**To:** Motor design team
**Subject:** Kick-off, small servo motor with keyed shaft

Builders of small packaging and assembly machines buy our 230 V drives, but get the motors elsewhere. We want our own servo motor to sell with the drive, 20,000 a year.

**Rating.** 0.45 kW, 6000 rpm, 1.30 N m continuous at stall, 3.05 N m peak. Torque ripple below 4 % of the continuous rating.

**Drive.** Three-phase from 230 V mains, 5.5 A continuous and 15.5 A peak (both zero to peak), at most 400 Hz. It needs 2000-line incremental feedback with index and commutation signals, and supplies 5 V, 150 mA for it.

**Mounting.** NEMA 23 face: 38.1 mm pilot, four M5 screws on a 47.14 mm square, put in from behind the flange. Shaft 12.7 mm by 38.1 mm, for a 1/8 inch square key.

**Shaft load.** 196 N radial at mid-length and 68 N axial either way, for 10,000 hours at full speed.

**Room.** At most 140 mm behind the mounting face, 68 mm wide and 82 mm high over the cable exits. At most 1.6 kg with connectors.

**Surroundings.** Air at 40 °C; the motor is bolted to a blackened aluminium plate of about 250 x 250 x 6 mm. Casing and cable entries to IP65. The shaft opening faces the inside of the machine and may stay open, but some customers will want a shaft seal later.

**Leads.** One for power and one for feedback, about 1 m long, ending in the round plastic connectors of 9 and 28 positions that our drive cables use. A service engineer must be able to change either lead without opening the motor.

**Cost.** Factory cost of at most 110 euros, leads included.

The machine holds its own load at standstill, so no brake is needed. Processes and suppliers are open.

The designer's answer:

**What the drive and the face already settle**

At 6000 rpm the shaft turns 100 times a second, so 400 Hz allows four pole pairs. I use all eight poles, because ten would need 500 Hz and four would need about twice the back iron, taken from the copper.

With 36 turns in each coil, the winding would generate 32 V peak between lines per 1000 rpm, and the torque constant would be 1.5 x (32/√3)/104.7 = 0.265 N m per ampere. That would give 1.46 N m at 5.5 A cold. Neodymium loses about 0.12 % per degree, so a rotor at the casing's 112 °C would leave 1.46 x 0.89 = 1.30, with nothing in hand. So each coil gets 40 turns of thinner wire, which fill the same room. That gives 1.30 x 40/36 = 1.44 N m at 5.5 A, and 1.30 takes 4.97 A. At 6000 rpm the winding generates 213 V, against a bus of 230 x √2 = 325 V.

**A body that leaves the mounting screws free**

The M5 screws go in from behind, 33.3 mm from the axis. A round body that lets a hex key past could be only about 61 mm across. Round a 57 mm stator that leaves a 2 mm wall, with no room for tie screws. I choose a 60 mm square with fluted corners. The flutes leave 3.0 mm round each mounting screw's axis, enough for a 4 mm key, and the M3 tie screws sit beside them. Behind the flange the front shield narrows to a neck, which leaves about 20 mm to slip a screw in.

The casing is a front shield, a housing, a rear shield and an encoder cover, centred on spigots.

**Winding from outside**

A one-piece core would have to be wound by a needle through the slots. Each coil has about 17 mm² of room per side. A 2 mm needle path between neighbours would take 7 mm² of it.

So the core is divided. An inner star of twelve teeth, joined by 0.5 mm bridges at the bore, takes finished bobbins from outside. A yoke ring is then shrunk over the tooth tips. The bridges leak some flux, but they keep the bore in one piece.

- **Teeth.** The voltage constant needs 0.31 mWb per tooth. Through 4 x 46 mm that is 1.68 T, about where this steel begins to saturate.
- **Sheets.** 92 stamped and interlocked sheets of 0.5 mm M400-50A.
- **Coils.** 40 turns of 0.53 mm wire, four coils in series per phase, 1.43 ohms.

**Getting 76 W out of the copper**

At 1.30 N m and stall the copper loses 1.5 x 4.97² x 1.43 = 53 W cold, and about 76 W at 130 °C. The current density is 3.5 A rms / 0.221 mm² = 16 A/mm², too much for coils standing in air. I pot the stator in filled epoxy and shrink the aluminium housing onto the yoke. I estimate a casing of 112 °C and a winding of 130 °C on the stated plate. At stall one phase can carry the full 4.97 A and make twice its share of heat. Its coils would then reach about 112 + 2 x 18 = 148 °C, close to the 155 of the class F separators, so the heating test must include that position.

The drive's full 5.5 A would make about 93 W and take the casing to 40 + 72 x 93/76 = 128 °C, too hot for the plugs and cable jackets. So the drive's continuous limit is set to 5.0 A for this motor. The rest stays in hand for a weaker magnet, if the heating test allows it.

This heat decides other materials: PPS bobbins, FKM seals, SH-grade magnets, polyurea grease and ETFE wire insulation.

**Rotor**

Two radial neodymium rings, 30 mm outside and 46 mm long together, sit on a steel sleeve pressed onto the C45 shaft. They are magnetised together after bonding, with poles skewed by 10 degrees to hold down the ripple. An aramid band 0.2 mm thick surrounds them and leaves a 0.4 mm running gap. If a ring cracked, its pieces would press on the band with about 0.12 MPa at full speed, or 0.12 x 15/0.2 = 9 MPa of hoop stress. Brass rings at both ends are drilled for balance.

**Shaft load and the front bearing**

The bearing centres are 81 mm apart, and the radial load acts 30 mm ahead of the front one. The front bearing carries 196 x 111/81 = 269 N, the rear one 73 N. A wave washer preloads both with about 83 N, so an outward pull puts 151 N of thrust on the front bearing.

Its equivalent load is 0.56 x 269 + 2 x 151 = 453 N. A 6202, rated at about 7.65 kN, lasts some 13,000 hours at 6000 rpm. The smaller 6002, rated at 5.6 kN, would last about 5,200, so the 6202 it is. The rear 6000 reaches about 30,000 hours.

The front bearing is held both ways by shoulders and circlips. The rear one slides in its seat as the casing grows. Bending at the 12.7 mm shoulder is 196 x 17.5 mm over 201 mm³, or 17 MPa. That is light for C45, which bears about 250 MPa in rotating bending, or some 60 where a sharp groove quadruples the stress.

**Feedback within 140 mm**

A separate encoder on an in-line coupling of about 18 mm would make the motor 142 mm long. A disc directly on the motor shaft would save bearings, but would follow the shaft's play and could be aligned only inside the motor.

I build an encoder with its own two bearings, aligned on the bench. Its hub slips over the shaft's end, and a flat steel flexure keeps its base from turning while it follows runout. A slotted nose on the hub reaches through the main board, so that the hub can be turned into phase before its screw is tightened.

**Leads that unplug**

Each cable is potted into a moulded hood on top of the motor. Under the hood a keyed plug reaches through a window into its socket: the power plug through the rear shield, the feedback plug through the closed cover. Two screws free either lead. The earth path runs on from the plug, through the ring board, to a screw in the rear shield. Rubber gaskets seal the hoods, and O-rings of 1 mm cord seal the three casing joints.

**Processes that 110 euros allows**

Milled from solid, the front shield starts as a 0.39 kg block and ends near 0.13 kg. At an assumed 20 minutes and one euro a minute, that one piece takes a fifth of the budget. A die at an assumed 40,000 euros adds 2 euros in the first year. So both shields, the cover and the encoder base are die-cast in A380 and machined at seats, faces and holes. This asks for draft, and for two slides round the front shield's neck. The housing has one outline throughout, so it is cut from 6063 extrusion. Aluminium also keeps to the weight limit: the casing's 0.3 kg would be 0.8 kg in iron, and the motor would pass 1.6 kg.

Hoods, bobbins and the emitter holder are moulded. Laminations, balance rings and the flexure are stamped. Shaft, sleeve and hub are turned. Bearings, magnets, plugs, sensor parts and screws are bought.

**Order of assembly**

1. Slide the wound bobbins onto the star, drop the hot yoke over them, solder the ring board, shrink the housing on and pot.
2. Build, band, balance and magnetise the rotor.
3. Bond the front bearing into its shield, press the rotor in and fit the shaft circlip through the seal seat.
4. Guide the stator over the rotor, then fit the rear shield and tie screws.
5. Fit and phase the encoder, close the cover and plug in the leads.

**Check against the brief**

| Target | Verdict |
|---|---|
| 1.30 N m continuous, 3.05 peak | Estimated 1.30 at 4.97 A of the drive's 5.5, without margin in heat, and 3.5 at 14 A, warm; to be tested |
| 0.45 kW, 6000 rpm | Voltage suffices; heating to be tested |
| 400 Hz | Met: exactly 400 Hz |
| Ripple below 4 % | Estimated 0.03 N m, 2.3 %; to be tested |
| Feedback | Laid out: 2000 lines, index, three commutation tracks; a photodetector rated for the casing's 112 °C has to be confirmed |
| 5 V, 150 mA | To be tested |
| NEMA 23 face, shaft and key | Met: 38.1 mm pilot, 47.14 mm square, 12.7 x 38.1 mm shaft, 3.175 mm keyway |
| 196 N radial | Met: under 20 MPa in the shaft, of some 60 at a notch; 269 N on the front bearing |
| 68 N axial | Open: the front bearing carries it both ways, but hot, the shaft can float under an inward push, see below |
| 10,000 hours | Bearing fatigue met, 13,000 hours in front and 30,000 behind; grease life to be tested |
| 140 x 68 x 82 mm | Met: 124.5 x 60.1 x 72.9 mm, label included |
| 1.6 kg | Estimated 1.36 to 1.45 kg, plus about 0.1 kg of cable, which may leave only 0.05 kg to spare; to be weighed |
| IP65 | Seals at every casing joint and hood; to be tested |
| Later shaft seal | Empty seat, 24 mm across and 5.5 mm deep; the lip would run at 4.4 m/s, so the shaft must be hardened under it, which isn't in the model yet |
| Leads about 1 m, connectors of 9 and 28 positions | Met: about 0.9 m, with both connectors |
| Leads changed from outside | Met: two screws each |
| 110 euros | Not costed; castings, extrusion and mouldings serve it, but parts and labour must be added up before release |

**Weak spots**

- Hot, the preload falls to about 62 N. An inward push of 68 N can then float the shaft by up to 0.16 mm. The wave washer must therefore be stiffened to at least 68 x 83/62 = 91 N cold, which still leaves the front bearing some 12,000 hours.
- A casing at 112 °C burns skin, so our mounting instructions demand a ventilated guard that only a tool opens, and a warning for whoever opens it. The heating test runs with the guard on. The guard isn't in the model, and the buyer has yet to be asked whether the machines have room for it.
- The casing beside the cable jackets reaches 112 °C, too hot for PVC, which is made for 105 °C. So the jackets are cross-linked polyolefin for 125 °C, whose bond to the potting resin has to be tested.
- The power plug under the hood is rated for 8 A. The peak of 15.5 A is 11 A rms, and at standstill one contact can carry all 15.5 A, so it must stay brief. The drive must time it and cut it back before the contacts overheat; how soon has to be measured in a hot hood. So has a steady 5.0 A through one contact, since the plug is made for 125 °C, only 13 above the casing.
- The potted stator cannot be rewound, and the front bearing is bonded into its shield.
- Without the optional seal, the shaft opening has no IP65 protection.

**Heat holds this motor back**

The drive's time limit for peak current still holds up release. It lies outside the model, and only the test in a hot hood can set it.

design.py (build123d, millimetres) builds the pieces and their assembly, and ends with product, the parts list, where each made piece names the folder of its shop programs. Its other words: bodies: what moves as one, the first standing still; joins: how the copies of a body hold; joints: a tree, each at 0 in the pose drawn; cables: drawn only; order: each copy with the way it comes from, and how far; show: about six seconds of the product at work; stands: false if it is held, hung or bolted down; mounted: what a wall, door or bench holds; in_place: wound, tied or threaded where it sits; carries: the load of its use; yearly: how many are made in a year; spec: the ratings, loads, sizes and flows of such a product; drives: what moves each axis; tools: tool points with their payload. Part 1 of 2:

FILE: design.py
"""Servo motor with a NEMA 23 face: 230 V, 0.45 kW, 6000 rpm, eight poles, 2000-line encoder."""

from math import cos, radians, sin, tan

from build123d import *


# Stations along the axis, from the mounting face
AXIS_Z = 30
COLLAR_X, HOUSING_X, SHIELD_X, COVER_X, REAR_X = -26.2, -35.5, -92, -102.5, -124.5
HOUSING_L, SHIELD_L, COVER_L = HOUSING_X - SHIELD_X, SHIELD_X - COVER_X, COVER_X - REAR_X
DRAFT = 1
SLOPE = tan(radians(DRAFT))
LEAD_IN = 0.4

# NEMA 23 face and shaft end; the keyway takes a 1/8 inch square key to ANSI B17.1
FLANGE_W, FLANGE_T, FLANGE_R, FLANGE_CHAMFER, CAST_R = 56.4, 5.7, 1.2, 0.4, 0.5
BOLT_SQUARE, BOLT_D, PILOT_D, PILOT_H = 47.14, 5.5, 38.1, 1.5
SHAFT_D, SHAFT_L = 12.7, 38.1
KEY_W, KEY_DEPTH, KEY_L, KEY_ANGLE = 3.175, 1.8, 25.4, 37
CENTRE_D = 2.8
REAR_CENTRE_D = 3.8
SEAL_SEAT_D, SEAL_SEAT_X, SEAL_LAND_D = 24, -4, 14

# Fluted outlines: across, width of a flat, radius of a flute, radius of an edge
BODY_W, BODY_FLAT, BODY_FLUTE_R, EDGE_R = 60, 39.4, 6, 1.5
NECK_FLAT, NECK_FLUTE_R = 29.4, 7.5
TIE_X, TIE_Y, TIE_HOLE_D, TIE_L = 17.2, 27, 3.3, 70
TIE_EAR_T, TIE_POCKET_R = 5.5, 3
TIE_WASHER, HOOD_WASHER = (3.1, 5.6, 1), (2.6, 5.1, 0.6)  # bore, outside, thickness

# Spigots, each with the groove for an O-ring of 1 mm cord
FRONT_SEAT_D, STATOR_SEAT_D, COVER_SEAT_D = 56, 57, 53
SPIGOT_L, SEAT_L, SPIGOT_PLAY = 3, 3.5, 0.05
CORD, GROOVE_AT, GROOVE_W, GROOVE_DEPTH = 1, 0.7, 1.3, 0.8

# Bearings (bore, outside, width), and circlip grooves to DIN 472 and 471
FRONT_BEARING, REAR_BEARING, ENCODER_BEARING = (15, 35, 11), (10, 26, 8), (12, 18, 4)
FRONT_BEARING_X, REAR_BEARING_X = -5.5, -88
FRONT_BEARING_BACK, REAR_BEARING_BACK = FRONT_BEARING_X - FRONT_BEARING[2], REAR_BEARING_X - REAR_BEARING[2]
BORE_CLIP_D, BORE_CLIP_T, SHAFT_CLIP_D, SHAFT_CLIP_T, CLIP_LUG, CLIP_PLAY = 37, 1.5, 14.3, 1, 3.6, 0.1
JOURNAL_PRESS, BOND_LINE = 0.01, 0.02  # m5 on the shaft, in bearings of clearance C3; the front bearing's outer ring and the encoder's bearings are bonded
FRONT_JOURNAL_D, REAR_JOURNAL_D, HUB_D = FRONT_BEARING[0] + JOURNAL_PRESS, REAR_BEARING[0] + JOURNAL_PRESS, ENCODER_BEARING[0] - BOND_LINE
WAVE_GAP, WAVE_T, WAVE_PRELOAD = 1.5, 0.4, 0.8  # about 83 N once the bearings' play is taken up, against a rated thrust of 68

# Stator, potted: 35.6 V per 1000 rpm, 1.44 N m at 5.5 A when warm, 1.43 ohms a phase
SHEET_T, SHEETS, TEETH = 0.5, 92, 12
STACK_L, STACK_X = SHEET_T * SHEETS, HOUSING_X - SEAT_L
TOOTH_PITCH = 360 / TEETH
STATOR_BORE, BRIDGE_T, BRIDGE_ARC, ROOT_R, TOOTH_W, TOOTH_R, YOKE_R = 31.2, 0.5, 14, 16.3, 4, 25.9, 25.1
TURNS, WIRE_COPPER_D, COIL_PLAY = 40, 0.53, 0.15
TIP_TAPER, TOOTH_PRESS, ENTRY_RELIEF = 30, 0.02, 0.3  # at 200 C the yoke slips over the teeth with 0.09 of play
YOKE_PRESS = 0.1  # half of the housing's shrink fit is left at full heat
LOCK_D, LOCK_H, LOCK_PRESS, LOCKS, STAR_LOCK_R, YOKE_LOCK_R, YOKE_LOCK_ANGLE = 1.2, 0.25, 0.02, 4, 22, 27, 8
BOBBIN_WALL, BOBBIN_PLAY, BOBBIN_END_PLAY, SEPARATOR_T = 0.8, 0.05, 0.25, 0.25
BOBBIN_R = ROOT_R + BOBBIN_PLAY
BOBBIN_H = YOKE_R - BOBBIN_PLAY - BOBBIN_R
POLE_Z = STACK_L / 2 + BOBBIN_END_PLAY - BOBBIN_PLAY  # from the front of the stack; the yoke pushes the bobbins back
STOP_PITCH, STOP_W, STOP_L, STOP_H = 8.8, 1.6, 1.2, 1.2
POST_Y, POST_L, POST_W, POST_H, WRAP_L = STACK_L / 2 + 4.5, 2, 8, 2.7, 0.8
PIN_D, PIN_L, PIN_PITCH, PIN_Z, WIRE_D = 1, 5, 4.6, 7.3, 0.6
RING_BOARD_D, RING_BOARD_BORE, RING_BOARD_T = 51, 34, 1.6
RING_BOARD_Z = POLE_Z + POST_Y + POST_L + WRAP_L
HEADER_Z = RING_BOARD_Z + RING_BOARD_T
RESIN_FRONT, RESIN_COVER = 5.4, 1.2  # ahead of the stack, and over the board

# Plug and header of the power lead, with contacts for U, V, W and earth
POWER_PLUG, POWER_PLUG_TOP, PLUG_PLAY = (10.4, 3.3, 0.8), 2.9, 0.1  # width, thickness and corner of the plug
POWER_PITCH, POWER_PIN_W, POWER_CONTACT_W = 2.5, 0.64, 1.5
HEADER_W, HEADER_H, HEADER_Y, HEADER_DEPTH, HEADER_ROWS = 11.6, 5.3, (17.4, 24.8), 4, (18.3, 20)  # the tails stand in two rows

# Rotor; the magnets' skew leaves a torque ripple of 0.03 N m
POLES, SKEW, MAGNET_ROWS, MAGNET_BORE, MAGNET_D, BAND_T = 8, 10, 2, 23, 30, 0.2
MAGNET_L = STACK_L / MAGNET_ROWS
SLEEVE_BORE, SLEEVE_D, SLEEVE_PRESS = 16, 22.9, 0.04
BALANCE_BORE, BALANCE_D, BALANCE_T = 16.1, 28, 2
SLEEVE_X = STACK_X + BALANCE_T
SHAFT_COLLAR_D, SHAFT_BACK_D, STUB_D, STUB_PLAY, SHAFT_END_X = 18, 13, 8, 0.02, -111

# Rear shield, from its front face rearward
WELL_D, WELL_DEPTH, BOSS_D, DISH_D = 53, 7.8, 32, 48.4
POWER_WINDOW, WINDOW_R, WINDOW_DEPTH = (11.4, 4.6), 2, 5.4
EARTH_R, EARTH_ANGLE, EARTH_SEAT, EARTH_HOLE_D, EARTH_RECESS_D, EARTH_RECESS, LUG_LEG_R = 20.2, 135, 7, 3.2, 6.5, 1, 23.6

# Encoder cover
COVER_D, COVER_EAR_T, COVER_SCREW_X, COVER_SCREW_Y, PAD_W = 57.2, 3.8, 26.5, 17, 26.6
COVER_WALL, FEEDBACK_WINDOW, FEEDBACK_WINDOW_X, PAD_STOCK = 1.7, (12, 5), -117.4, 0.7
PRY_W, PRY_DEPTH, PRY_R, PRY_ANGLES = 8, 1, 27.5, (180, 270)  # notches for a screwdriver, on the far side and underneath

# Hoods, from the line of their screws and from the top of the motor
GASKET_T, GASKET_GAP, HOOD_WALL = 1, 0.8, 1.4
HOOD_SEAT, SCALLOP_R, HOOD_HOLE_D = 3.8, 2.9, 2.8
POWER_HOOD_X, POWER_SCREW_Y, POWER_HOOD_H = -97.2, 9.7, 12.9
POWER_PLAN, POWER_TOP = (-4.6, 16, 12.3), (-4.3, 14.6, 11.3)
POWER_D, POWER_EXIT = 8, (18, 0, 6.4)
FEEDBACK_HOOD_X, FEEDBACK_SCREW_Y, FEEDBACK_HOOD_H = -119, 10.4, 11
FEEDBACK_PLAN, FEEDBACK_CORNER = (-4, 12, 12.9), 8
FEEDBACK_D, FEEDBACK_EXIT, FEEDBACK_ANGLE = 7, (10.1, -11.2, 5.7), -50
POWER_GRIP, FEEDBACK_GRIP, POWER_BORE_L, RIB_X, RIB_T, POTTING_Z = 11.5, 9, 15, 4.1, 1, 1.3
CORE_D, PAIR_D = 1.5, 1
LABEL_L, LABEL_H, LABEL_T, LABEL_X = 27.6, 20.2, 0.1, -58.8

# Encoder, from the front of its base rearward
BASE_X, BASE_D, BASE_FLATS, BASE_BOSS_D, BASE_FLANGE_T, BASE_LIP = -100.5, 46, 42.6, 22, 3, 1
SHIM_BORE, SHIM_T = 16, 0.3  # parts the outer rings; the inner rings are pressed together while their bond cures
BASE_L = BASE_LIP + 2 * ENCODER_BEARING[2] + SHIM_T
BASE_TOP_X = BASE_X - BASE_L
LEAF_X, LEAF_T, LEAF_D, LEAF_BORE, LEAF_RING_D, LEAF_SPOKE_W = COVER_X - SPIGOT_L, 0.3, 46.4, 24, 31, 7
LEAF_SCREW_R, LEAF_BEAM_W, LEAF_EYE_R, LEAF_NECK_W = 18, 0.6, 2, 3
FOOT_SCREW_R, FOOT_SLOT_L, FOOT_W, FOOT_L, SMALL_HOLE_D = 23.7, 4, 4.4, 8, 2.2
BASE_PAD_Z = BASE_X - LEAF_X + LEAF_T
HUB_L, HUB_TABLE_D, HUB_TABLE_Z, HUB_SEAT_Z, HUB_HOLE_D = 20.2, 18, 12, 14.2, 3.4
HUB_NOSE_D, HUB_RECESS_D, HUB_SLOT_W, HUB_SLOT_DEPTH = 9.4, 6.2, 2, 1.5
DISC_D, DISC_BORE, DISC_T, TRACK_R = 33, 10, 1, 14.5
HOLDER_H, HOLDER_WALL, HOLDER_ARM_T, HOLDER_SCREW_R = 9.6, 1.2, 2.7, 18.9
PEG_D, PEG_L, PEG_R, PEG_ANGLES = 1.5, 1.5, 21, (45, 135)
EMITTER_D, EMITTER_RIM_D, EMITTER_H, EMITTER_GAP, EMITTER_PITCH = 4.7, 5.4, 5, 0.3, 2.54  # TO-46 can with lens
CHIP_W, CHIP_T = 5, 0.9  # its window lies 1 from the disc
DETECTOR_R, DETECTOR_ARC, DETECTOR_T, DETECTOR_SCREWS, DETECTOR_HOLE_D = (9.6, 21.4), (218, 350), 0.8, (232, 336), 2.5
COPPER_RECESS_R, COPPER_RECESS_ARC, COPPER_RECESS = (9.9, 20.2), (247, 327), 0.5
LINK_R, LINK_ANGLE, LINK_PINS, LINK_PITCH, LINK_PIN_W, LINK_TAIL = 17.3, 303, 9, 1.27, 0.4, 0.5
MAIN_BOARD_BORE, MAIN_BOARD_T = 10.5, 1
MAIN_BOARD_X = BASE_TOP_X - HOLDER_H
FEEDBACK_PLUG, FEEDBACK_PLUG_TOP = (8.4, 2.8, 0.3), 0.5
SOCKET_W, SOCKET_H, SOCKET_Y, SOCKET_DEPTH, SOCKET_TAIL_Y, SOCKET_WAYS = 9.8, 4, (14, 22.5), 4, 15.6, 6

# Blind tapped holes: thread, tap drill, length of thread, depth drilled
HOOD_TAP, COVER_TAP, FOOT_TAP, STUB_TAP = (2.5, 2.05, 4.6, 5.4), (2.5, 2.05, 5, 6.5), (2, 1.6, 3.5, 4.3), (3, 2.5, 7.5, 9)


def polar(r, angle):
    return r * cos(radians(angle)), r * sin(radians(angle))


def corners(x, y):
    return [(x, y), (-x, y), (-x, -y), (x, -y)]


def spigot(seat_d, z, way):
    """Radius and height along a spigot, from its shoulder over the O-ring groove to its tip."""
    r, root = (seat_d - SPIGOT_PLAY) / 2, seat_d / 2 - GROOVE_DEPTH
    steps = [(r, 0), (r, GROOVE_AT), (root, GROOVE_AT), (root, GROOVE_AT + GROOVE_W), (r, GROOVE_AT + GROOVE_W),
             (r, SPIGOT_L - LEAD_IN), (r - LEAD_IN, SPIGOT_L)]
    return [(radius, z + way * rise) for radius, rise in steps]


def outline(points, plane=Plane.XY):
    """A closed outline; a third number rounds that corner."""
    with BuildSketch(plane) as sketch:
        with BuildLine():
            Polyline(*[p[:2] for p in points], close=True)
        make_face()
        for x, y, radius in (p for p in points if len(p) == 3):
            fillet(sketch.vertices().sort_by_distance((x, y, 0))[0], radius)
    return sketch.sketch


def four_ways(quarter):
    """The corners of one quadrant, mirrored about both axes."""
    half = quarter + [(-x, y, *r) for x, y, *r in reversed(quarter) if x]
    return half + [(-x, -y, *r) for x, y, *r in half]


def body_outline(z=0):
    half, flat = BODY_W / 2, BODY_FLAT / 2
    return outline(four_ways([(half, flat, EDGE_R), (flat, flat, BODY_FLUTE_R), (flat, half, EDGE_R)]), Plane.XY.offset(z))


def sector(inner, outer, start, end, corner=0):
    with BuildSketch() as sketch:
        Circle(outer)
        Circle(inner, mode=Mode.SUBTRACT)
        Polygon((0, 0), *[polar(2 * outer, angle) for angle in (start, (start + end) / 2, end)], align=None, mode=Mode.INTERSECT)
        if corner:
            fillet(sketch.edges().filter_by(GeomType.LINE).vertices(), corner)
    return sketch.sketch


def tapped_hole(thread, drill, length, depth):
    """The room of a blind tapped hole, running down from the origin."""
    with BuildPart() as hole:
        revolve(outline([(0, 1), (thread / 2, 1), (thread / 2, -length), (drill / 2, -length), (drill / 2, -depth),
                         (0, -depth - 0.3 * drill)], Plane.XZ), Axis.Z)
    return hole.part


def window(width, length):
    """The room of a plug's window, running down from the origin."""
    with BuildPart() as room:
        with BuildSketch():
            RectangleRounded(width, length, WINDOW_R)
        extrude(amount=-WINDOW_DEPTH)
    return room.part


def ring(bore, outside, length):
    with BuildPart() as piece:
        with BuildSketch():
            Circle(outside / 2)
            Circle(bore / 2, mode=Mode.SUBTRACT)
        extrude(amount=length)
    return piece.part


# ---------------------------------------------------------------- Casing

FRONT_HUB_X, FRONT_WELL_X, THROAT_D, RELIEF_D, RELIEF_DEPTH = -20.5, -29, 23, 31, 0.5  # the throat passes the spread circlip
FRONT_BORE_D, FRONT_WELL_R = FRONT_BEARING[1] + BOND_LINE, (25.9, 26.3)
FRONT_BORE = [
    (SEAL_SEAT_D / 2 + 0.6, PILOT_H), (SEAL_SEAT_D / 2, PILOT_H - 0.6), (SEAL_SEAT_D / 2, SEAL_SEAT_X), (THROAT_D / 2, SEAL_SEAT_X),
    (THROAT_D / 2, FRONT_BEARING_X + RELIEF_DEPTH), (RELIEF_D / 2, FRONT_BEARING_X + RELIEF_DEPTH), (RELIEF_D / 2, FRONT_BEARING_X),
    (FRONT_BORE_D / 2, FRONT_BEARING_X), (FRONT_BORE_D / 2, FRONT_HUB_X + LEAD_IN), (FRONT_BORE_D / 2 + LEAD_IN, FRONT_HUB_X)]


def front_shield_body():
    half, flat, reach = FLANGE_W / 2, NECK_FLAT / 2, BODY_W / 2 + 1

    def crowned(x, y, *radius):
        """Flange and neck fall away from the seam between the die's two slides."""
        return (x, y + (half / 2 - x) * SLOPE, *radius)

    neck = outline(four_ways([crowned(half, flat, EDGE_R), crowned(flat, flat, NECK_FLUTE_R), crowned(flat, half, EDGE_R), crowned(0, half)]),
                   Plane.XY.offset(COLLAR_X))
    with BuildPart() as pocket:
        extrude(sector(20, 25.3, -28, 28, 1.8), 25, taper=1.5)
        fillet(pocket.edges().group_by(Axis.Z)[-1], 0.8)
    with BuildPart() as shield:
        extrude(outline(four_ways([crowned(half, half, FLANGE_R), crowned(0, half)])), FLANGE_T + 1, dir=(0, 0, -1))
        extrude(body_outline(COLLAR_X), HOUSING_X - COLLAR_X, taper=DRAFT)
        extrude(body_outline(COLLAR_X), 1)
        waist = [(x, -FLANGE_T - (half - abs(x)) * SLOPE) for x in (reach, 0, -reach)]
        waist += [(x, COLLAR_X + (reach - abs(x)) * SLOPE) for x in (-reach, 0, reach)]
        extrude(outline(waist, Plane.XZ), reach, both=True, mode=Mode.SUBTRACT)
        brow = shield.edges().filter_by_position(Axis.Z, COLLAR_X + 0.001, COLLAR_X + 1)
        fillet(brow.filter_by(lambda edge: (edge @ 0.5 - (0, 0, COLLAR_X)).length > half and abs((edge % 0.5).Z) < 0.5), CAST_R)
        extrude(neck, -COLLAR_X)
        chamfer(shield.edges().group_by(Axis.Z)[-1], FLANGE_CHAMFER)
        roots = shield.edges().filter_by_position(Axis.Z, COLLAR_X + 0.01, COLLAR_X + 1)
        fillet(roots.filter_by(lambda edge: neck.distance_to(edge @ 0.5) < 1), 0.7)
        revolve(outline([(0, 0), (PILOT_D / 2, 0), (PILOT_D / 2, PILOT_H - LEAD_IN), (PILOT_D / 2 - LEAD_IN, PILOT_H), (0, PILOT_H)], Plane.XZ), Axis.Z)
        # Spigot, bearing seat, room for the coil ends and four cored pockets
        tip = HOUSING_X - SPIGOT_L
        revolve(outline([(0, HOUSING_X), *spigot(FRONT_SEAT_D, HOUSING_X, -1), (0, tip)], Plane.XZ), Axis.Z)
        well = [(20.4, FRONT_HUB_X, 0.8), (20.7, FRONT_WELL_X, 0.8), (FRONT_WELL_R[0], FRONT_WELL_X, 0.8), (FRONT_WELL_R[1], tip), (0, tip)]
        revolve(outline([(0, PILOT_H), *FRONT_BORE, *well], Plane.XZ), Axis.Z, mode=Mode.SUBTRACT)
        with BuildSketch(Plane.XY.offset(FRONT_BEARING_BACK)):
            Circle(BORE_CLIP_D / 2)
        extrude(amount=-BORE_CLIP_T - CLIP_PLAY, mode=Mode.SUBTRACT)
        with Locations((0, 0, FRONT_WELL_X - 1)), PolarLocations(0, 4):
            add(pocket.part, mode=Mode.SUBTRACT)
    return shield.part


def make_front_shield():
    with BuildPart() as shield:
        add(front_shield_body())
        with Locations(*corners(BOLT_SQUARE / 2, BOLT_SQUARE / 2)):
            Hole(BOLT_D / 2, FLANGE_T + 1)
        with BuildSketch(Plane.XY.offset(HOUSING_X)):
            with Locations(*corners(TIE_X, TIE_Y)):
                Circle(3 / 2)  # M3
        extrude(amount=COLLAR_X - HOUSING_X + 1, mode=Mode.SUBTRACT)
    return shield.part


HOUSING_BORE = [(STATOR_SEAT_D / 2 + 0.3, 0), (STATOR_SEAT_D / 2, 0.6), (STATOR_SEAT_D / 2, HOUSING_L - SEAT_L),
                (FRONT_SEAT_D / 2, HOUSING_L - SEAT_L), (FRONT_SEAT_D / 2, HOUSING_L - 0.6), (FRONT_SEAT_D / 2 + 0.3, HOUSING_L)]


def make_housing():
    with BuildPart() as housing:
        extrude(body_outline(), HOUSING_L)
        revolve(outline([(0, 0), *HOUSING_BORE, (0, HOUSING_L)], Plane.XZ), Axis.Z, mode=Mode.SUBTRACT)
        with Locations(*corners(TIE_X, TIE_Y)):
            Hole(TIE_HOLE_D / 2)
    return housing.part


BOSS_Z, WAVE_FLOOR = SHIELD_X - REAR_BEARING_X, SHIELD_X - REAR_BEARING_BACK + WAVE_GAP
EARTH_AT, FOOT_SCREWS = polar(EARTH_R, EARTH_ANGLE), [(FOOT_SCREW_R, 0), (-FOOT_SCREW_R, 0)]
REAR_SEAT_D, REAR_THROAT_D = REAR_BEARING[1] + 0.02, 14  # the rear bearing slides
REAR_BORE = [(REAR_SEAT_D / 2 + LEAD_IN, BOSS_Z), (REAR_SEAT_D / 2, BOSS_Z + LEAD_IN), (REAR_SEAT_D / 2, WAVE_FLOOR), (REAR_THROAT_D / 2, WAVE_FLOOR)]


def rear_shield_body(stock=0):
    tip = SHIELD_L + SPIGOT_L
    with BuildPart() as shield:
        extrude(body_outline(-stock), SHIELD_L + 2 * stock, taper=DRAFT)
        with BuildSketch(Plane.XY.offset(-stock)):
            Rectangle(PAD_W, BODY_W / 2 + PAD_STOCK, align=(Align.CENTER, Align.MIN))  # milled level with the housing, under the gasket
        extrude(amount=SHIELD_L + 2 * stock, taper=DRAFT)
        with BuildSketch(Plane.XY.offset(TIE_EAR_T)):
            with Locations(*corners(TIE_X + TIE_POCKET_R, TIE_Y + TIE_POCKET_R)):
                RectangleRounded(4 * TIE_POCKET_R, 4 * TIE_POCKET_R, TIE_POCKET_R)
        extrude(amount=SHIELD_L, taper=-DRAFT, mode=Mode.SUBTRACT)
        # Both spigots, the well for the header, the bearing boss and the dish under the encoder
        revolve(outline([(0, 0), *spigot(STATOR_SEAT_D, 0, -1), (0, -SPIGOT_L)], Plane.XZ), Axis.Z)
        revolve(outline([(0, SHIELD_L), *spigot(COVER_SEAT_D, SHIELD_L, 1), (0, tip)], Plane.XZ), Axis.Z)
        revolve(outline([(0, -SPIGOT_L), (WELL_D / 2, -SPIGOT_L), (WELL_D / 2 - 0.5, WELL_DEPTH, 1), (BOSS_D / 2 + 0.4, WELL_DEPTH, 1),
                         (BOSS_D / 2, 0), (0, 0)], Plane.XZ), Axis.Z, mode=Mode.SUBTRACT)
        with BuildSketch():
            Circle(BOSS_D / 2)
        extrude(amount=BOSS_Z, taper=3)
        with BuildSketch(Plane.XY.offset(WELL_DEPTH + 0.5)):
            with Locations((POWER_SCREW_Y, 25), (-POWER_SCREW_Y, 25)):
                Circle(2.8)
        extrude(amount=-4.7, taper=4)
        with BuildSketch(Plane.XY.offset(EARTH_SEAT)):
            with Locations(EARTH_AT):
                Circle(3.2)
        extrude(amount=WELL_DEPTH - EARTH_SEAT, taper=-5)
        floor = WAVE_FLOOR + 2
        dish = [(REAR_THROAT_D / 2 + 0.25, floor), (12.5, floor, 0.8), (13, SHIELD_L, 0.8), (DISH_D / 2 - 0.3, SHIELD_L, 0.8), (DISH_D / 2, tip)]
        revolve(outline([(0, BOSS_Z), *REAR_BORE, *dish, (0, tip)], Plane.XZ), Axis.Z, mode=Mode.SUBTRACT)
        with BuildSketch(Plane.XY.offset(tip)):
            with Locations(*FOOT_SCREWS):
                RectangleRounded(FOOT_W, FOOT_L, 1.5)
            Circle(DISH_D / 2 + 0.8, mode=Mode.INTERSECT)
        extrude(amount=-SPIGOT_L, taper=-3)
    return shield.part


def make_rear_shield():
    tip = SHIELD_L + SPIGOT_L
    with BuildPart() as shield:
        add(rear_shield_body())
        split(bisect_by=Plane.XZ.offset(-BODY_W / 2))
        with Locations(*corners(TIE_X, TIE_Y)):
            Hole(TIE_HOLE_D / 2)
        # Holes for the earth, cover, encoder and hood screws, and the plug's window
        with Locations((*EARTH_AT, tip)):
            CounterBoreHole(EARTH_HOLE_D / 2, EARTH_RECESS_D / 2, SPIGOT_L + EARTH_RECESS)
        with Locations(*[(x, y, SHIELD_L) for x, y in corners(COVER_SCREW_X, COVER_SCREW_Y)]):
            add(tapped_hole(*COVER_TAP), mode=Mode.SUBTRACT)
        with Locations(*[(x, y, tip) for x, y in FOOT_SCREWS]):
            add(tapped_hole(*FOOT_TAP), mode=Mode.SUBTRACT)
        with Locations(Plane((0, BODY_W / 2, SHIELD_X - POWER_HOOD_X), x_dir=(1, 0, 0), z_dir=(0, 1, 0))):
            add(window(*POWER_WINDOW), mode=Mode.SUBTRACT)
            with GridLocations(2 * POWER_SCREW_Y, 0, 2, 1):
                add(tapped_hole(*HOOD_TAP), mode=Mode.SUBTRACT)
    return shield.part


def encoder_cover_body():
    floor = COVER_L - COVER_WALL
    with BuildPart() as ears:
        with BuildSketch():
            RectangleRounded(BODY_W - 2 * SHIELD_L * SLOPE, BODY_FLAT - 2 * SHIELD_L * SLOPE, EDGE_R)
        extrude(amount=COVER_EAR_T, taper=2)
        fillet(ears.edges().group_by(Axis.Z)[-1], CAST_R)
    with BuildPart() as cover:
        with BuildSketch() as plan:
            Circle(COVER_D / 2)
            Rectangle(PAD_W, BODY_W / 2 + PAD_STOCK, align=(Align.CENTER, Align.MIN))
            fillet(plan.vertices().filter_by_position(Axis.Y, COVER_D / 4, COVER_D / 2), 1.5)
        extrude(amount=COVER_L, taper=DRAFT)
        fillet(cover.edges().group_by(Axis.Z)[-1], 1)
        add(ears.part)
        fillet(cover.edges(Select.NEW).filter_by(lambda edge: edge.center().Z > 0.5), 0.4)
        # Seat, room for the encoder and ribs under the hood screws
        r = COVER_SEAT_D / 2
        revolve(outline([(0, 0), (r + 0.3, 0), (r, 0.6), (r, SEAT_L), (r - 0.35, SEAT_L + 0.35), (r - 0.8, floor, 1.5), (0, floor)], Plane.XZ),
                Axis.Z, mode=Mode.SUBTRACT)
        with BuildSketch(Plane.XY.offset(floor + 0.5)):
            with Locations((FEEDBACK_SCREW_Y, 24), (-FEEDBACK_SCREW_Y, 24)):
                Circle(2.2)
        extrude(amount=-7, taper=3)
    return cover.part


def make_encoder_cover():
    with BuildPart() as cover:
        add(encoder_cover_body())
        split(bisect_by=Plane.XZ.offset(-BODY_W / 2))
        with Locations(*corners(COVER_SCREW_X, COVER_SCREW_Y)):
            Hole(HOOD_HOLE_D / 2)
        with BuildSketch():
            with Locations(*[Location((*polar(PRY_R + PRY_W / 2, angle), 0), angle) for angle in PRY_ANGLES]):
                RectangleRounded(PRY_W, PRY_W, WINDOW_R)
        extrude(amount=PRY_DEPTH, mode=Mode.SUBTRACT)
        top = Plane((0, BODY_W / 2, 0), x_dir=(1, 0, 0), z_dir=(0, 1, 0))
        with Locations(top):
            with Locations((0, FEEDBACK_WINDOW_X - COVER_X)):
                add(window(*FEEDBACK_WINDOW), mode=Mode.SUBTRACT)
            with Locations(*[(side * FEEDBACK_SCREW_Y, FEEDBACK_HOOD_X - COVER_X) for side in (1, -1)]):
                add(tapped_hole(*HOOD_TAP), mode=Mode.SUBTRACT)
    return cover.part


def make_label():
    with BuildPart() as label:
        with BuildSketch():
            RectangleRounded(LABEL_L, LABEL_H, 0.5)
        extrude(amount=LABEL_T)
    return label.part


# ---------------------------------------------------------------- Cable hoods

def power_plan(z, inset=0, size=POWER_PLAN):
    rear, front, side = size[0] + inset, size[1] - inset, size[2] - inset
    return outline([(x, y, 1) for x, y in ((rear, -side), (front, -side), (front, side), (rear, side))], Plane.XY.offset(z))


def feedback_plan(z, inset=0):
    rear, front, side = FEEDBACK_PLAN[0] + inset, FEEDBACK_PLAN[1] - inset, FEEDBACK_PLAN[2] - inset
    along = FEEDBACK_CORNER - 0.6 * inset
    across = along / tan(radians(-FEEDBACK_ANGLE))
    half = [(rear, -side), (front - along, -side), (front, across - side)]
    return outline([(x, y, 1) for x, y in half + [(x, -y) for x, y in reversed(half)]], Plane.XY.offset(z))


def scallops(screw_y, radius, z):
    """Two bays that open to the sides, round the screws."""
    with BuildSketch(Plane.XY.offset(z)) as sketch:
        with Locations((0, screw_y + 4), (0, -screw_y - 4)):
            SlotCenterToCenter(8, 2 * radius, rotation=90)
    return sketch.sketch


def power_room():
    with BuildPart() as room:
        loft([power_plan(GASKET_GAP, HOOD_WALL), power_plan(POWER_HOOD_H - HOOD_WALL, HOOD_WALL, POWER_TOP)], ruled=True)
        extrude(scallops(POWER_SCREW_Y, SCALLOP_R + 1, 0), 15, taper=-DRAFT, mode=Mode.SUBTRACT)
        with BuildSketch():
            with Locations((RIB_X, 0)):
                Rectangle(RIB_T, PAD_W)  # this rib presses the gasket between the plug's window and the housing's seam
        extrude(amount=POWER_HOOD_H, taper=-0.6, mode=Mode.SUBTRACT)
    return room.part


def feedback_room():
    with BuildPart() as room:
        loft([feedback_plan(GASKET_GAP, HOOD_WALL), feedback_plan(FEEDBACK_HOOD_H - HOOD_WALL, HOOD_WALL + FEEDBACK_HOOD_H * SLOPE)], ruled=True)
        extrude(scallops(FEEDBACK_SCREW_Y, SCALLOP_R + 1, 0), 15, taper=-DRAFT, mode=Mode.SUBTRACT)
    return room.part


def cable_bore(mouth, cable_d, length):
    with BuildPart() as bore:
        with BuildSketch(mouth):
            Circle(cable_d / 2)
        extrude(amount=-length, taper=0.6)
    return bore.part


def hood(skin, room, sole, screw_y, mouth, bore, collar):
    """Hollows a hood and gives it screw bays, feet that limit the gasket's squeeze, and a collar that flares from the cable into its face."""
    with BuildPart() as feet:
        extrude(sole, GASKET_GAP)
        extrude(scallops(screw_y, 2.3, 0), GASKET_GAP, mode=Mode.INTERSECT)
    with BuildPart() as piece:
        for back, width, height in collar:
            with BuildSketch(mouth.offset(-back)):
                Ellipse(width / 2, height / 2)
        loft()
        add(skin)
        add(room, mode=Mode.SUBTRACT)
        add(feet.part)
        extrude(scallops(screw_y, SCALLOP_R, HOOD_SEAT), 10, taper=-DRAFT, mode=Mode.SUBTRACT)
        with BuildSketch():
            with GridLocations(0, 2 * screw_y, 1, 2):
                Circle(HOOD_HOLE_D / 2)
        extrude(amount=HOOD_SEAT, mode=Mode.SUBTRACT)
        add(bore, mode=Mode.SUBTRACT)
    return piece.part


POWER_MOUTH = Plane(POWER_EXIT, x_dir=(0, 1, 0), z_dir=(1, 0, 0))
FEEDBACK_MOUTH = Plane(FEEDBACK_EXIT, x_dir=(*polar(1, FEEDBACK_ANGLE + 90), 0), z_dir=(*polar(1, FEEDBACK_ANGLE), 0))
POWER_COLLAR = [(0, 9.5, 9.4), (1.8, 11.2, 10.1), (3.6, 15, 11)]  # from the mouth, width, height
FEEDBACK_COLLAR = [(0, 8.5, 8.4), (1.6, 8.9, 8.7), (3.2, 9.8, 9.5)]


def make_power_hood():
    with BuildPart() as skin:
        loft([power_plan(GASKET_GAP), power_plan(POWER_HOOD_H, size=POWER_TOP)], ruled=True)
        fillet(skin.edges().group_by(Axis.Z)[-1], 0.8)
    bore = cable_bore(POWER_MOUTH, POWER_D, POWER_BORE_L)
    return hood(skin.part, power_room(), power_plan(0), POWER_SCREW_Y, POWER_MOUTH, bore, POWER_COLLAR)


def make_feedback_hood():
    lean, side, top = FEEDBACK_HOOD_H * SLOPE, FEEDBACK_PLAN[2] + 0.05, FEEDBACK_HOOD_H + 0.05
    with BuildPart() as skin:
        loft([feedback_plan(GASKET_GAP), feedback_plan(FEEDBACK_HOOD_H, lean)], ruled=True)
        fillet(skin.edges().group_by(Axis.Z)[-1], 0.6)
        shoulders = [(side, 0), (side, top, 5.5), (-side, top, 5.5), (-side, 0), (-20, 0), (-20, 20), (20, 20), (20, 0)]
        extrude(outline(shoulders, Plane.YZ), 5, dir=(-1, 0, 0), mode=Mode.SUBTRACT)
    bore = cable_bore(FEEDBACK_MOUTH, FEEDBACK_D, FEEDBACK_GRIP)
    return hood(skin.part, feedback_room(), feedback_plan(0), FEEDBACK_SCREW_Y, FEEDBACK_MOUTH, bore, FEEDBACK_COLLAR)


POWER_WAYS = [POWER_PITCH * (1.5 - k) for k in range(4)]  # U, V, W and earth, from the near side


def core_path(way):
    """From the end of the jacket, where the cores lie side by side, over to their contacts"""
    start = POWER_MOUTH.offset(-POWER_GRIP).origin + (0, -way * (CORE_D + 0.2) / POWER_PITCH, 1)
    end = Vector(0, -way, POWER_PLUG_TOP)
    with BuildLine() as path:
        Bezier(start, start - (3.8, 0, 0), end + (0, 0, 2.7), end)
    return path.edge()


def plug_body(size, length):
    """A plug that points down from the origin, with a lead-in and a groove for its socket's key."""
    width, thickness, corner = size
    with BuildPart() as plug:
        with BuildSketch():
            RectangleRounded(thickness, width, corner)
        extrude(amount=-length)
        chamfer(plug.edges().group_by(Axis.Z)[0], 0.25)
        with Locations((-thickness / 2, 0, -length)):
            Box(0.8, 1, 5, align=(Align.CENTER, Align.CENTER, Align.MIN), mode=Mode.SUBTRACT)
    return plug.part


def socket_room(size, depth):
    """The room for that plug, with key and lead-in, running down from the origin."""
    width, thickness, corner = size
    with BuildPart() as room:
        with BuildSketch():
            RectangleRounded(thickness + PLUG_PLAY, width + PLUG_PLAY, corner)
            with Locations((-thickness / 2, 0)):
                Rectangle(0.8 - PLUG_PLAY, 1 - PLUG_PLAY, mode=Mode.SUBTRACT)
        extrude(amount=-depth)
        with BuildSketch(Plane.XY.offset(-0.3)):
            RectangleRounded(thickness + PLUG_PLAY, width + PLUG_PLAY, corner)
        extrude(amount=0.3, taper=-45)
    return room.part


POWER_PLUG_L = POWER_PLUG_TOP + BODY_W / 2 - HEADER_Y[1] + HEADER_DEPTH - PLUG_PLAY


def make_plug_contact():
    with BuildPart() as contact:
        Box(POWER_CONTACT_W, POWER_CONTACT_W, POWER_PLUG_L - 0.6, align=(Align.CENTER, Align.CENTER, Align.MAX))
        with Locations((0, 0, -POWER_PLUG_L)):
            Box(POWER_PIN_W, POWER_PIN_W, 2 * HEADER_DEPTH, mode=Mode.SUBTRACT)
    return contact.part


def make_power_plug():
    with BuildPart() as plug:
        add(plug_body(POWER_PLUG, POWER_PLUG_L))
        with Locations(*[(0, way) for way in POWER_WAYS]):
            Box(POWER_CONTACT_W, POWER_CONTACT_W, 2 * (POWER_PLUG_L - 0.6), mode=Mode.SUBTRACT)
            Box(POWER_PIN_W + 0.2, POWER_PIN_W + 0.2, 2 * POWER_PLUG_L, mode=Mode.SUBTRACT)
    return plug.part


def make_power_potting():
    """Resin in the upturned hood: it seals and anchors the jacket, and holds the plug"""
    paths = [core_path(way) for way in POWER_WAYS]
    with BuildPart() as resin:
        add([power_room(), cable_bore(POWER_MOUTH, POWER_D - 0.04, POWER_BORE_L)])
        split(bisect_by=Plane.XY.offset(POTTING_Z))
        with BuildSketch(POWER_MOUTH):
            Circle(POWER_D / 2)
        extrude(amount=-POWER_GRIP, mode=Mode.SUBTRACT)
        with Locations((0, 0, POWER_PLUG_TOP)):
            add(plug_body(POWER_PLUG, POWER_PLUG_L), mode=Mode.SUBTRACT)
        for path in paths:
            with BuildSketch(Plane(path @ 0, z_dir=path % 0)):
                Circle(CORE_D / 2 + 0.05)
            sweep(path=path, mode=Mode.SUBTRACT)
    return resin.part


def make_feedback_potting():
    """Resin in the hood's corner seals and anchors the jacket; the rest of the hood holds the pairs' slack"""
    with BuildPart() as resin:
        add(feedback_room())
        split(bisect_by=Plane.XY.offset(POTTING_Z))
        split(bisect_by=FEEDBACK_MOUTH.offset(0.5 - FEEDBACK_GRIP))
        with BuildSketch(FEEDBACK_MOUTH):
            Circle(FEEDBACK_D / 2)
        extrude(amount=-FEEDBACK_GRIP, mode=Mode.SUBTRACT)
    return resin.part


def gasket(plan, screw_y, window_x, size):
    with BuildPart() as piece:
        extrude(plan, GASKET_T)
        extrude(scallops(screw_y, 2.4, 0), GASKET_T, mode=Mode.SUBTRACT)
        with Locations(Location((window_x, 0, GASKET_T), 90)):
            add(window(*size), mode=Mode.SUBTRACT)
    return piece.part


def make_power_gasket():
    return gasket(power_plan(0, 0.1), POWER_SCREW_Y, 0, POWER_WINDOW)


def make_feedback_gasket():
    return gasket(feedback_plan(0, 0.1), FEEDBACK_SCREW_Y, FEEDBACK_WINDOW_X - FEEDBACK_HOOD_X, FEEDBACK_WINDOW)


# ---------------------------------------------------------------- Stator

def round_the_stator(points):
    """The corners of one tooth pitch, repeated for every tooth."""
    turns = [polar(1, k * TOOTH_PITCH) for k in range(TEETH)]
    return [(x * c - y * s, x * s + y * c) for c, s in turns for x, y in points]


TIP = [(TOOTH_R, TOOTH_W / 2 - (TOOTH_R - YOKE_R) * tan(radians(TIP_TAPER))), (YOKE_R, TOOTH_W / 2)]
HALF_TOOTH = [*[(x + TOOTH_PRESS / 2, y) for x, y in TIP], (ROOT_R, TOOTH_W / 2), polar(STATOR_BORE / 2 + BRIDGE_T, (TOOTH_PITCH - BRIDGE_ARC) / 2)]
YOKE_D = STATOR_SEAT_D + YOKE_PRESS
STAR_LOCKS = [polar(STAR_LOCK_R, k * 360 / LOCKS) for k in range(LOCKS)]
YOKE_LOCKS = [polar(YOKE_LOCK_R, YOKE_LOCK_ANGLE + k * 360 / LOCKS) for k in range(LOCKS)]


def star_plan():
    with BuildSketch() as plan:
        Circle(STATOR_BORE / 2 + BRIDGE_T)
        with PolarLocations(0, TEETH):
            add(outline([(x, -y) for x, y in reversed(HALF_TOOTH)] + HALF_TOOTH))
        Circle(STATOR_BORE / 2, mode=Mode.SUBTRACT)
    return plan.sketch


def yoke_window(relief=0):
    notch, flat = [(x + relief, y + relief * tan(radians(45 - TIP_TAPER / 2))) for x, y in TIP], YOKE_R + relief
    return round_the_stator([(x, -y) for x, y in reversed(notch)] + notch + [(flat, flat * tan(radians(TOOTH_PITCH / 2)))])


def yoke_plan(relief=0):
    with BuildSketch() as plan:
        Circle(YOKE_D / 2)
        add(outline(yoke_window(relief)), mode=Mode.SUBTRACT)
    return plan.sketch


def lamination(plan, locks):
    """Half-sheared pegs lock each sheet into the next as the die stacks them."""
    with BuildPart() as sheet:
        extrude(plan, SHEET_T)
        with BuildSketch(Plane.XY.offset(SHEET_T)):
            with Locations(*locks):
                Circle((LOCK_D + LOCK_PRESS) / 2)
        extrude(amount=LOCK_H)
        with BuildSketch():
            with Locations(*locks):
                Circle(LOCK_D / 2)
        extrude(amount=LOCK_H, mode=Mode.SUBTRACT)
    return sheet.part


def make_tooth_lamination():  # cut in a die of its own, not from the yoke's slug: one piece falls at each stroke
    return lamination(star_plan(), STAR_LOCKS)


def make_yoke_lamination():
    return lamination(yoke_plan(), YOKE_LOCKS)


def make_entry_lamination():
    """The last sheet of the yoke leads it onto the teeth; its holes part one stack from the next."""
    with BuildPart() as sheet:
        extrude(yoke_plan(ENTRY_RELIEF), SHEET_T)
        with Locations(*YOKE_LOCKS):
            Hole(LOCK_D / 2)
    return sheet.part


def pole_width(z):
    """The room between two phase separators, at a height above the bobbin's foot."""
    return 2 * (BOBBIN_R + z) * tan(radians(TOOTH_PITCH / 2)) - SEPARATOR_T / cos(radians(TOOTH_PITCH / 2))


BARREL_W, BARREL_L = TOOTH_W + 2 * (BOBBIN_WALL + 2 * BOBBIN_PLAY), STACK_L + 2 * (BOBBIN_WALL + BOBBIN_PLAY + BOBBIN_END_PLAY)
WINDOW_Z = (BOBBIN_WALL, BOBBIN_H - BOBBIN_WALL)


def make_bobbin():
    with BuildPart() as bobbin:
        with BuildSketch():
            RectangleRounded(BARREL_W, BARREL_L, BOBBIN_WALL)
        extrude(amount=BOBBIN_H)
        for foot, length in ((0, STACK_L + 6), (WINDOW_Z[1], 2 * POST_Y + 0.2)):
            for z in (foot, foot + BOBBIN_WALL):
                with BuildSketch(Plane.XY.offset(z)):
                    RectangleRounded(pole_width(z) - 2 * BOBBIN_PLAY, length, 2)
            loft(ruled=True)
        with Locations((0, STACK_L - POLE_Z, BOBBIN_H)), GridLocations(STOP_PITCH, 0, 2, 1):
            Box(STOP_W, STOP_L, STOP_H, align=(Align.CENTER, Align.MIN, Align.MIN))  # the yoke stops on these
        with Locations((0, POST_Y, BOBBIN_H)):
            Box(POST_W, POST_L, POST_H, align=(Align.CENTER, Align.MIN, Align.MAX))
            Box(1.2, POST_L + WRAP_L, POST_H, align=(Align.CENTER, Align.MIN, Align.MAX))  # the board rests on this rib
        with BuildSketch(Plane.XZ.offset(-POST_Y)):
            with Locations((PIN_PITCH / 2, PIN_Z), (-PIN_PITCH / 2, PIN_Z)):
                Circle(PIN_D / 2)
        extrude(amount=-POST_L, mode=Mode.SUBTRACT)
        with BuildSketch():
            Rectangle(TOOTH_W + 2 * BOBBIN_PLAY, STACK_L + 2 * BOBBIN_END_PLAY)
        extrude(amount=BOBBIN_H, taper=-0.6, mode=Mode.SUBTRACT)
    return bobbin.part


def make_coil():
    with BuildPart() as coil:
        for z in WINDOW_Z:
            build = (pole_width(z) - BARREL_W) / 2 - COIL_PLAY
            with BuildSketch(Plane.XY.offset(z)):
                RectangleRounded(BARREL_W + 2 * build, BARREL_L + 2 * build, BOBBIN_WALL + build)
        loft(ruled=True)
        with BuildSketch():
            RectangleRounded(BARREL_W, BARREL_L, BOBBIN_WALL)
        extrude(amount=BOBBIN_H, mode=Mode.SUBTRACT)
        # Both ends of the wire pass under the post and are wrapped round their pins
        tail_z = BOBBIN_H - POST_H - WIRE_D / 2 - 0.05
        wraps = Plane.XZ.offset(-POST_Y - POST_L - WIRE_D)
        with BuildSketch(wraps):
            with Locations((PIN_PITCH / 2, tail_z), (-PIN_PITCH / 2, tail_z)):
                Circle(WIRE_D / 2)
        extrude(amount=5)
        with BuildSketch(wraps):
            with Locations((PIN_PITCH / 2, PIN_Z), (-PIN_PITCH / 2, PIN_Z)):
                Circle(PIN_D / 2 + WIRE_D)
                Rectangle(WIRE_D - 0.1, PIN_Z - tail_z, align=(Align.CENTER, Align.MAX))
                Circle(PIN_D / 2, mode=Mode.SUBTRACT)
        extrude(amount=WIRE_D)
    return coil.part


def make_terminal_pin():
    with BuildPart() as pin:
        Cylinder(PIN_D / 2, PIN_L, align=(Align.CENTER, Align.CENTER, Align.MIN))
        chamfer(pin.edges().sort_by(Axis.Z)[-1], 0.2)
    return pin.part


SEPARATOR_W, SEPARATOR_L, SEPARATOR_R = 9.2, STACK_L + 10, 21.1
SEPARATOR_Z = SEPARATOR_L / 2 - RESIN_FRONT  # they stand on the floor of the potting mould


def make_phase_separator():
    with BuildPart() as strip:
        with BuildSketch():
            RectangleRounded(SEPARATOR_W, SEPARATOR_L, 0.5)
        extrude(amount=SEPARATOR_T)
    return strip.part


PIN_PLACES = round_the_stator([(BOBBIN_R + PIN_Z, -PIN_PITCH / 2), (BOBBIN_R + PIN_Z, PIN_PITCH / 2)])
PIN_HOLE_D, HEADER_HOLE_D = PIN_D + 0.2, 1.1
HEADER_PADS, LUG_PAD = list(zip(POWER_WAYS, 2 * HEADER_ROWS)), polar(LUG_LEG_R, EARTH_ANGLE)
POLE_ANGLES = [k * TOOTH_PITCH for k in range(TEETH)]
POLE_PLACES = [Rot(0, 0, angle) * Plane((BOBBIN_R, 0, POLE_Z), x_dir=(0, 1, 0), z_dir=(1, 0, 0)).location for angle in POLE_ANGLES]
SEPARATOR_PLACES = [Rot(0, 0, angle + TOOTH_PITCH / 2) * Location((SEPARATOR_R, SEPARATOR_T / 2, SEPARATOR_Z), (90, 0, 0)) for angle in POLE_ANGLES]
LUG_T, LUG_COLLAR, LUG_H, TAIL_L = 0.8, 1, STACK_X - HEADER_Z - SHIELD_X + EARTH_SEAT, RING_BOARD_T + 0.5


def make_connection_board():
    with BuildPart() as board:
        add(ring(RING_BOARD_BORE, RING_BOARD_D, RING_BOARD_T))
        with Locations(*PIN_PLACES, LUG_PAD):
            Hole(PIN_HOLE_D / 2)
        with Locations(*HEADER_PADS):
            Hole(HEADER_HOLE_D / 2)
    return board.part


HEADER_MOUTH = Plane((0, HEADER_Y[1], STACK_X - HEADER_Z - POWER_HOOD_X), x_dir=(0, 0, -1), z_dir=(0, 1, 0))


def make_header_pin(row):
    half, level, tip = POWER_PIN_W / 2, HEADER_MOUTH.origin.Z, HEADER_Y[1] - 0.7
    with BuildPart() as pin:
        extrude(outline([(row - half, -TAIL_L), (row + half, -TAIL_L), (row + half, level - half), (tip, level - half), (tip, level + half),
                         (row - half, level + half)], Plane.YZ), half, both=True)
    return pin.part


def header_pins():
    return [Pos(way, 0) * make_header_pin(row) for way, row in HEADER_PADS]


def make_power_header():
    """It stands on the board with its mouth under the power hood."""
    pins = header_pins()
    with BuildPart() as header:
        with Locations((0, HEADER_Y[0])):
            Box(HEADER_W, HEADER_Y[1] - HEADER_Y[0], HEADER_H, align=(Align.CENTER, Align.MIN, Align.MIN))
        with Locations(HEADER_MOUTH):
            add(socket_room(POWER_PLUG, HEADER_DEPTH), mode=Mode.SUBTRACT)
        add(pins, mode=Mode.SUBTRACT)
        with BuildSketch():
            with Locations(*PIN_PLACES):
                Circle(1.3)  # clear of the coils' pins
        extrude(amount=0.9, mode=Mode.SUBTRACT)
    return header.part


def make_earth_lug():
    """An angle with a tapped collar: it stands in the board, and the earth screw draws it against the rear shield."""
    with BuildPart() as lug:
        with BuildSketch(Plane.XY.offset(LUG_H)):
            Circle(2.5)
            Rectangle(LUG_LEG_R - EARTH_R, 4, align=(Align.MIN, Align.CENTER))
        extrude(amount=-LUG_T)
        with Locations((0, 0, LUG_H)):
            Cylinder(1.9, LUG_T + LUG_COLLAR, align=(Align.CENTER, Align.CENTER, Align.MAX))
            Hole(3 / 2)  # M3
        with Locations((LUG_LEG_R - EARTH_R, 0)):
            Box(LUG_T, 4, LUG_H, align=(Align.CENTER, Align.CENTER, Align.MIN))
            Box(LUG_T, LUG_T, TAIL_L, align=(Align.CENTER, Align.CENTER, Align.MAX))
    return lug.part


LUG_PLACE = Location((*EARTH_AT, HEADER_Z), EARTH_ANGLE)


def make_stator_potting():
    """Epoxy, cast under vacuum round a mandrel: it insulates coils, pins and board from the iron and carries their heat to it.
    At rated torque, on a heat-sink plate in air of 40 C, the winding reaches about 130 C and the casing 112."""
    step, end, seat = STACK_L + 3.5, HEADER_Z + RESIN_COVER, STATOR_SEAT_D / 2
    section = [(16.1, -RESIN_FRONT), (25.9, -RESIN_FRONT), (26.1, 0), (26.1, STACK_L), (seat, STACK_L), (seat, step), (26.2, step), (26, end),
               (16.6, end), (16.5, step + 0.5), (16.1, step), (15.9, STACK_L), (15.9, 0)]
    with BuildPart() as resin:
        revolve(outline(section, Plane.XZ), Axis.Z)
        extrude(star_plan(), STACK_L, mode=Mode.SUBTRACT)
        extrude(yoke_plan(), STACK_L, mode=Mode.SUBTRACT)
        with Locations((0, 0, STACK_L - SHEET_T)):
            add(make_tooth_lamination(), mode=Mode.SUBTRACT)
        with Locations(*SEPARATOR_PLACES):
            add(make_phase_separator(), mode=Mode.SUBTRACT)
        with Locations(*POLE_PLACES):
            add(make_bobbin() + make_coil(), mode=Mode.SUBTRACT)
        with Locations((0, 0, RING_BOARD_Z)):
            add(ring(RING_BOARD_BORE, RING_BOARD_D, RING_BOARD_T), mode=Mode.SUBTRACT)
        with Locations(*[(x, y, POLE_Z + POST_Y) for x, y in PIN_PLACES]):
            add(make_terminal_pin(), mode=Mode.SUBTRACT)
        with Locations((0, 0, HEADER_Z)):
            add([make_power_header(), *header_pins()], mode=Mode.SUBTRACT)
        with Locations(LUG_PLACE):
            add(make_earth_lug(), mode=Mode.SUBTRACT)
    return resin.solids().sort_by(SortBy.VOLUME)[-1]


# ---------------------------------------------------------------- Rotor

def step_up(d, z, way, edge=0.3):
    """The chamfered start of a diameter that runs on from z."""
    return [(d / 2 - edge, z), (d / 2, z + way * edge)]


JOURNAL_X, SLEEVE_END_X, STUB_X = FRONT_BEARING_X + 3, STACK_X - STACK_L - BALANCE_T - 0.5, REAR_BEARING_BACK - 1

SHAFT_FRONT = [*step_up(SHAFT_D, SHAFT_L, -1, 0.5), (SHAFT_D / 2, PILOT_H), *step_up(SEAL_LAND_D, PILOT_H, -1, 0.2), (SEAL_LAND_D / 2, JOURNAL_X),
               (FRONT_JOURNAL_D / 2, JOURNAL_X - 0.6), (FRONT_JOURNAL_D / 2, FRONT_BEARING_BACK), (SHAFT_COLLAR_D / 2, FRONT_BEARING_BACK)]
SHAFT_REAR = [*step_up(STUB_D - STUB_PLAY, SHAFT_END_X, 1, 0.5), ((STUB_D - STUB_PLAY) / 2, STUB_X), *step_up(REAR_JOURNAL_D, STUB_X, 1, 0.5),
              (REAR_JOURNAL_D / 2, REAR_BEARING_X), (SHAFT_BACK_D / 2, REAR_BEARING_X), (SHAFT_BACK_D / 2, SLEEVE_END_X),
              *step_up(SLEEVE_BORE + SLEEVE_PRESS, SLEEVE_END_X, 1, 0.5), ((SLEEVE_BORE + SLEEVE_PRESS) / 2, SLEEVE_X), (SHAFT_COLLAR_D / 2, SLEEVE_X)]


def make_shaft():
    centre = [(0, SHAFT_L - CENTRE_D / 2 / tan(radians(30))), (CENTRE_D / 2, SHAFT_L)]
    rear_centre = [(REAR_CENTRE_D / 2, SHAFT_END_X), (0, SHAFT_END_X + REAR_CENTRE_D / 2 / tan(radians(30)))]
    with BuildPart() as shaft:
        revolve(outline([*centre, *SHAFT_FRONT, *reversed(SHAFT_REAR), *rear_centre], Plane.XZ), Axis.Z)
        with Locations((0, 0, FRONT_BEARING_X)):
            add(ring(SHAFT_CLIP_D, SHAFT_COLLAR_D, SHAFT_CLIP_T + CLIP_PLAY), mode=Mode.SUBTRACT)
        with BuildSketch(Plane.XZ.offset(KEY_DEPTH - SHAFT_D / 2)):
            with Locations((0, SHAFT_L)):
                SlotOverall(2 * KEY_L, KEY_W, rotation=90)
        extrude(amount=-2 * KEY_DEPTH, mode=Mode.SUBTRACT)
        with Locations(Plane((0, 0, SHAFT_END_X), z_dir=(0, 0, -1))):
            add(tapped_hole(*STUB_TAP), mode=Mode.SUBTRACT)
    return shaft.part


def make_rotor_sleeve():
    with BuildPart() as sleeve:
        revolve(outline([*step_up(SLEEVE_D, 0, 1), (SLEEVE_D / 2, STACK_L), (SLEEVE_BORE / 2, STACK_L), (SLEEVE_BORE / 2, 0)], Plane.XZ), Axis.Z)
        chamfer(sleeve.edges().filter_by(GeomType.CIRCLE).group_by(SortBy.RADIUS)[0], LEAD_IN)
    return sleeve.part


def make_magnet():
    """Both rings are bonded unmagnetised; one fixture then gives the finished rotor its skewed poles"""
    return ring(MAGNET_BORE, MAGNET_D, MAGNET_L)


def make_balance_ring():
    """One at each end of the magnets; the balancing machine drills them to G2.5"""
    return ring(BALANCE_BORE, BALANCE_D, BALANCE_T)


def make_rotor_band():
    return ring(MAGNET_D, MAGNET_D + 2 * BAND_T, STACK_L)


# ---------------------------------------------------------------- Encoder

HOLDER_SCREWS = [(HOLDER_SCREW_R, 0), (-HOLDER_SCREW_R, 0)]
LEAF_SCREWS = [(0, LEAF_SCREW_R), (0, -LEAF_SCREW_R)]
BOARD_SCREWS = [polar(HOLDER_SCREW_R, angle) for angle in DETECTOR_SCREWS]  # outside the disc, so that the detector is aligned under it
PEGS = [polar(PEG_R, angle) for angle in PEG_ANGLES]
LINK_PLACE = Location((*polar(LINK_R, LINK_ANGLE), 0), LINK_ANGLE + 90)
BASE_SEAT_D = ENCODER_BEARING[1] + BOND_LINE
BASE_BORE = [(BASE_SEAT_D / 2 + 0.3, BASE_L), (BASE_SEAT_D / 2, BASE_L - 0.3), (BASE_SEAT_D / 2, BASE_LIP), (8.1, BASE_LIP), (8, 0)]


def encoder_plan(z=0, inset=0):
    """Round, with two flats that let a driver pass to the leaf's feet."""
    with BuildSketch(Plane.XY.offset(z)) as plan:
        Circle(BASE_D / 2 - inset)
        Rectangle(BASE_FLATS - 2 * inset, 2 * BASE_D, mode=Mode.INTERSECT)
    return plan.sketch


def encoder_base_body():
    under = BASE_L - BASE_FLANGE_T
    with BuildPart() as base:
        extrude(encoder_plan(BASE_L), -BASE_FLANGE_T, taper=2.5)
        fillet(base.edges().group_by(Axis.Z)[0], CAST_R)
        revolve(outline([(0, 0), (BASE_BOSS_D / 2 - 0.2, 0, CAST_R), (BASE_BOSS_D / 2, under, 0.8), (BASE_BOSS_D / 2 + 2, under),
                         (0, BASE_L)], Plane.XZ), Axis.Z)
        revolve(outline([(0, BASE_L), *BASE_BORE, (0, 0)], Plane.XZ), Axis.Z, mode=Mode.SUBTRACT)
        with BuildSketch(Plane.XY.offset(BASE_PAD_Z)):
            with Locations(*LEAF_SCREWS):
                Circle(LEAF_EYE_R)
        extrude(amount=under - BASE_PAD_Z, taper=-8)
        with BuildSketch(Plane.XY.offset(BASE_L)):
            with Locations(LINK_PLACE):
                SlotOverall(13.4, 3)  # clears the solder joints of the board link
        extrude(amount=-1.5, taper=8, mode=Mode.SUBTRACT)
        with BuildSketch(Plane.XY.offset(BASE_L)):
            add(sector(*COPPER_RECESS_R, *COPPER_RECESS_ARC, 1))  # clears the tracks and vias under the detector board
        extrude(amount=-COPPER_RECESS, taper=8, mode=Mode.SUBTRACT)
    return base.part


def make_encoder_base():
    with BuildPart() as base:
        add(encoder_base_body())
        with Locations(*LEAF_SCREWS, *HOLDER_SCREWS, *BOARD_SCREWS):
            Hole(2 / 2)  # M2
        with Locations(*PEGS):
            Hole(PEG_D / 2 + 0.05)
    return base.part


HUB_DEPTH = BASE_X - SHAFT_END_X
HUB_SKIN = [*step_up(HUB_D, 0, 1), (HUB_D / 2, BASE_L), (6.8, BASE_L), (6.8, BASE_L + 1), (HUB_TABLE_D / 2, BASE_L + 1)]
HUB_TABLE = [*step_up(HUB_NOSE_D, HUB_L, -1), (HUB_NOSE_D / 2, HUB_SEAT_Z), ((DISC_BORE - 0.06) / 2, HUB_SEAT_Z - 0.6),
             ((DISC_BORE - 0.06) / 2, HUB_TABLE_Z), (HUB_TABLE_D / 2, HUB_TABLE_Z)]
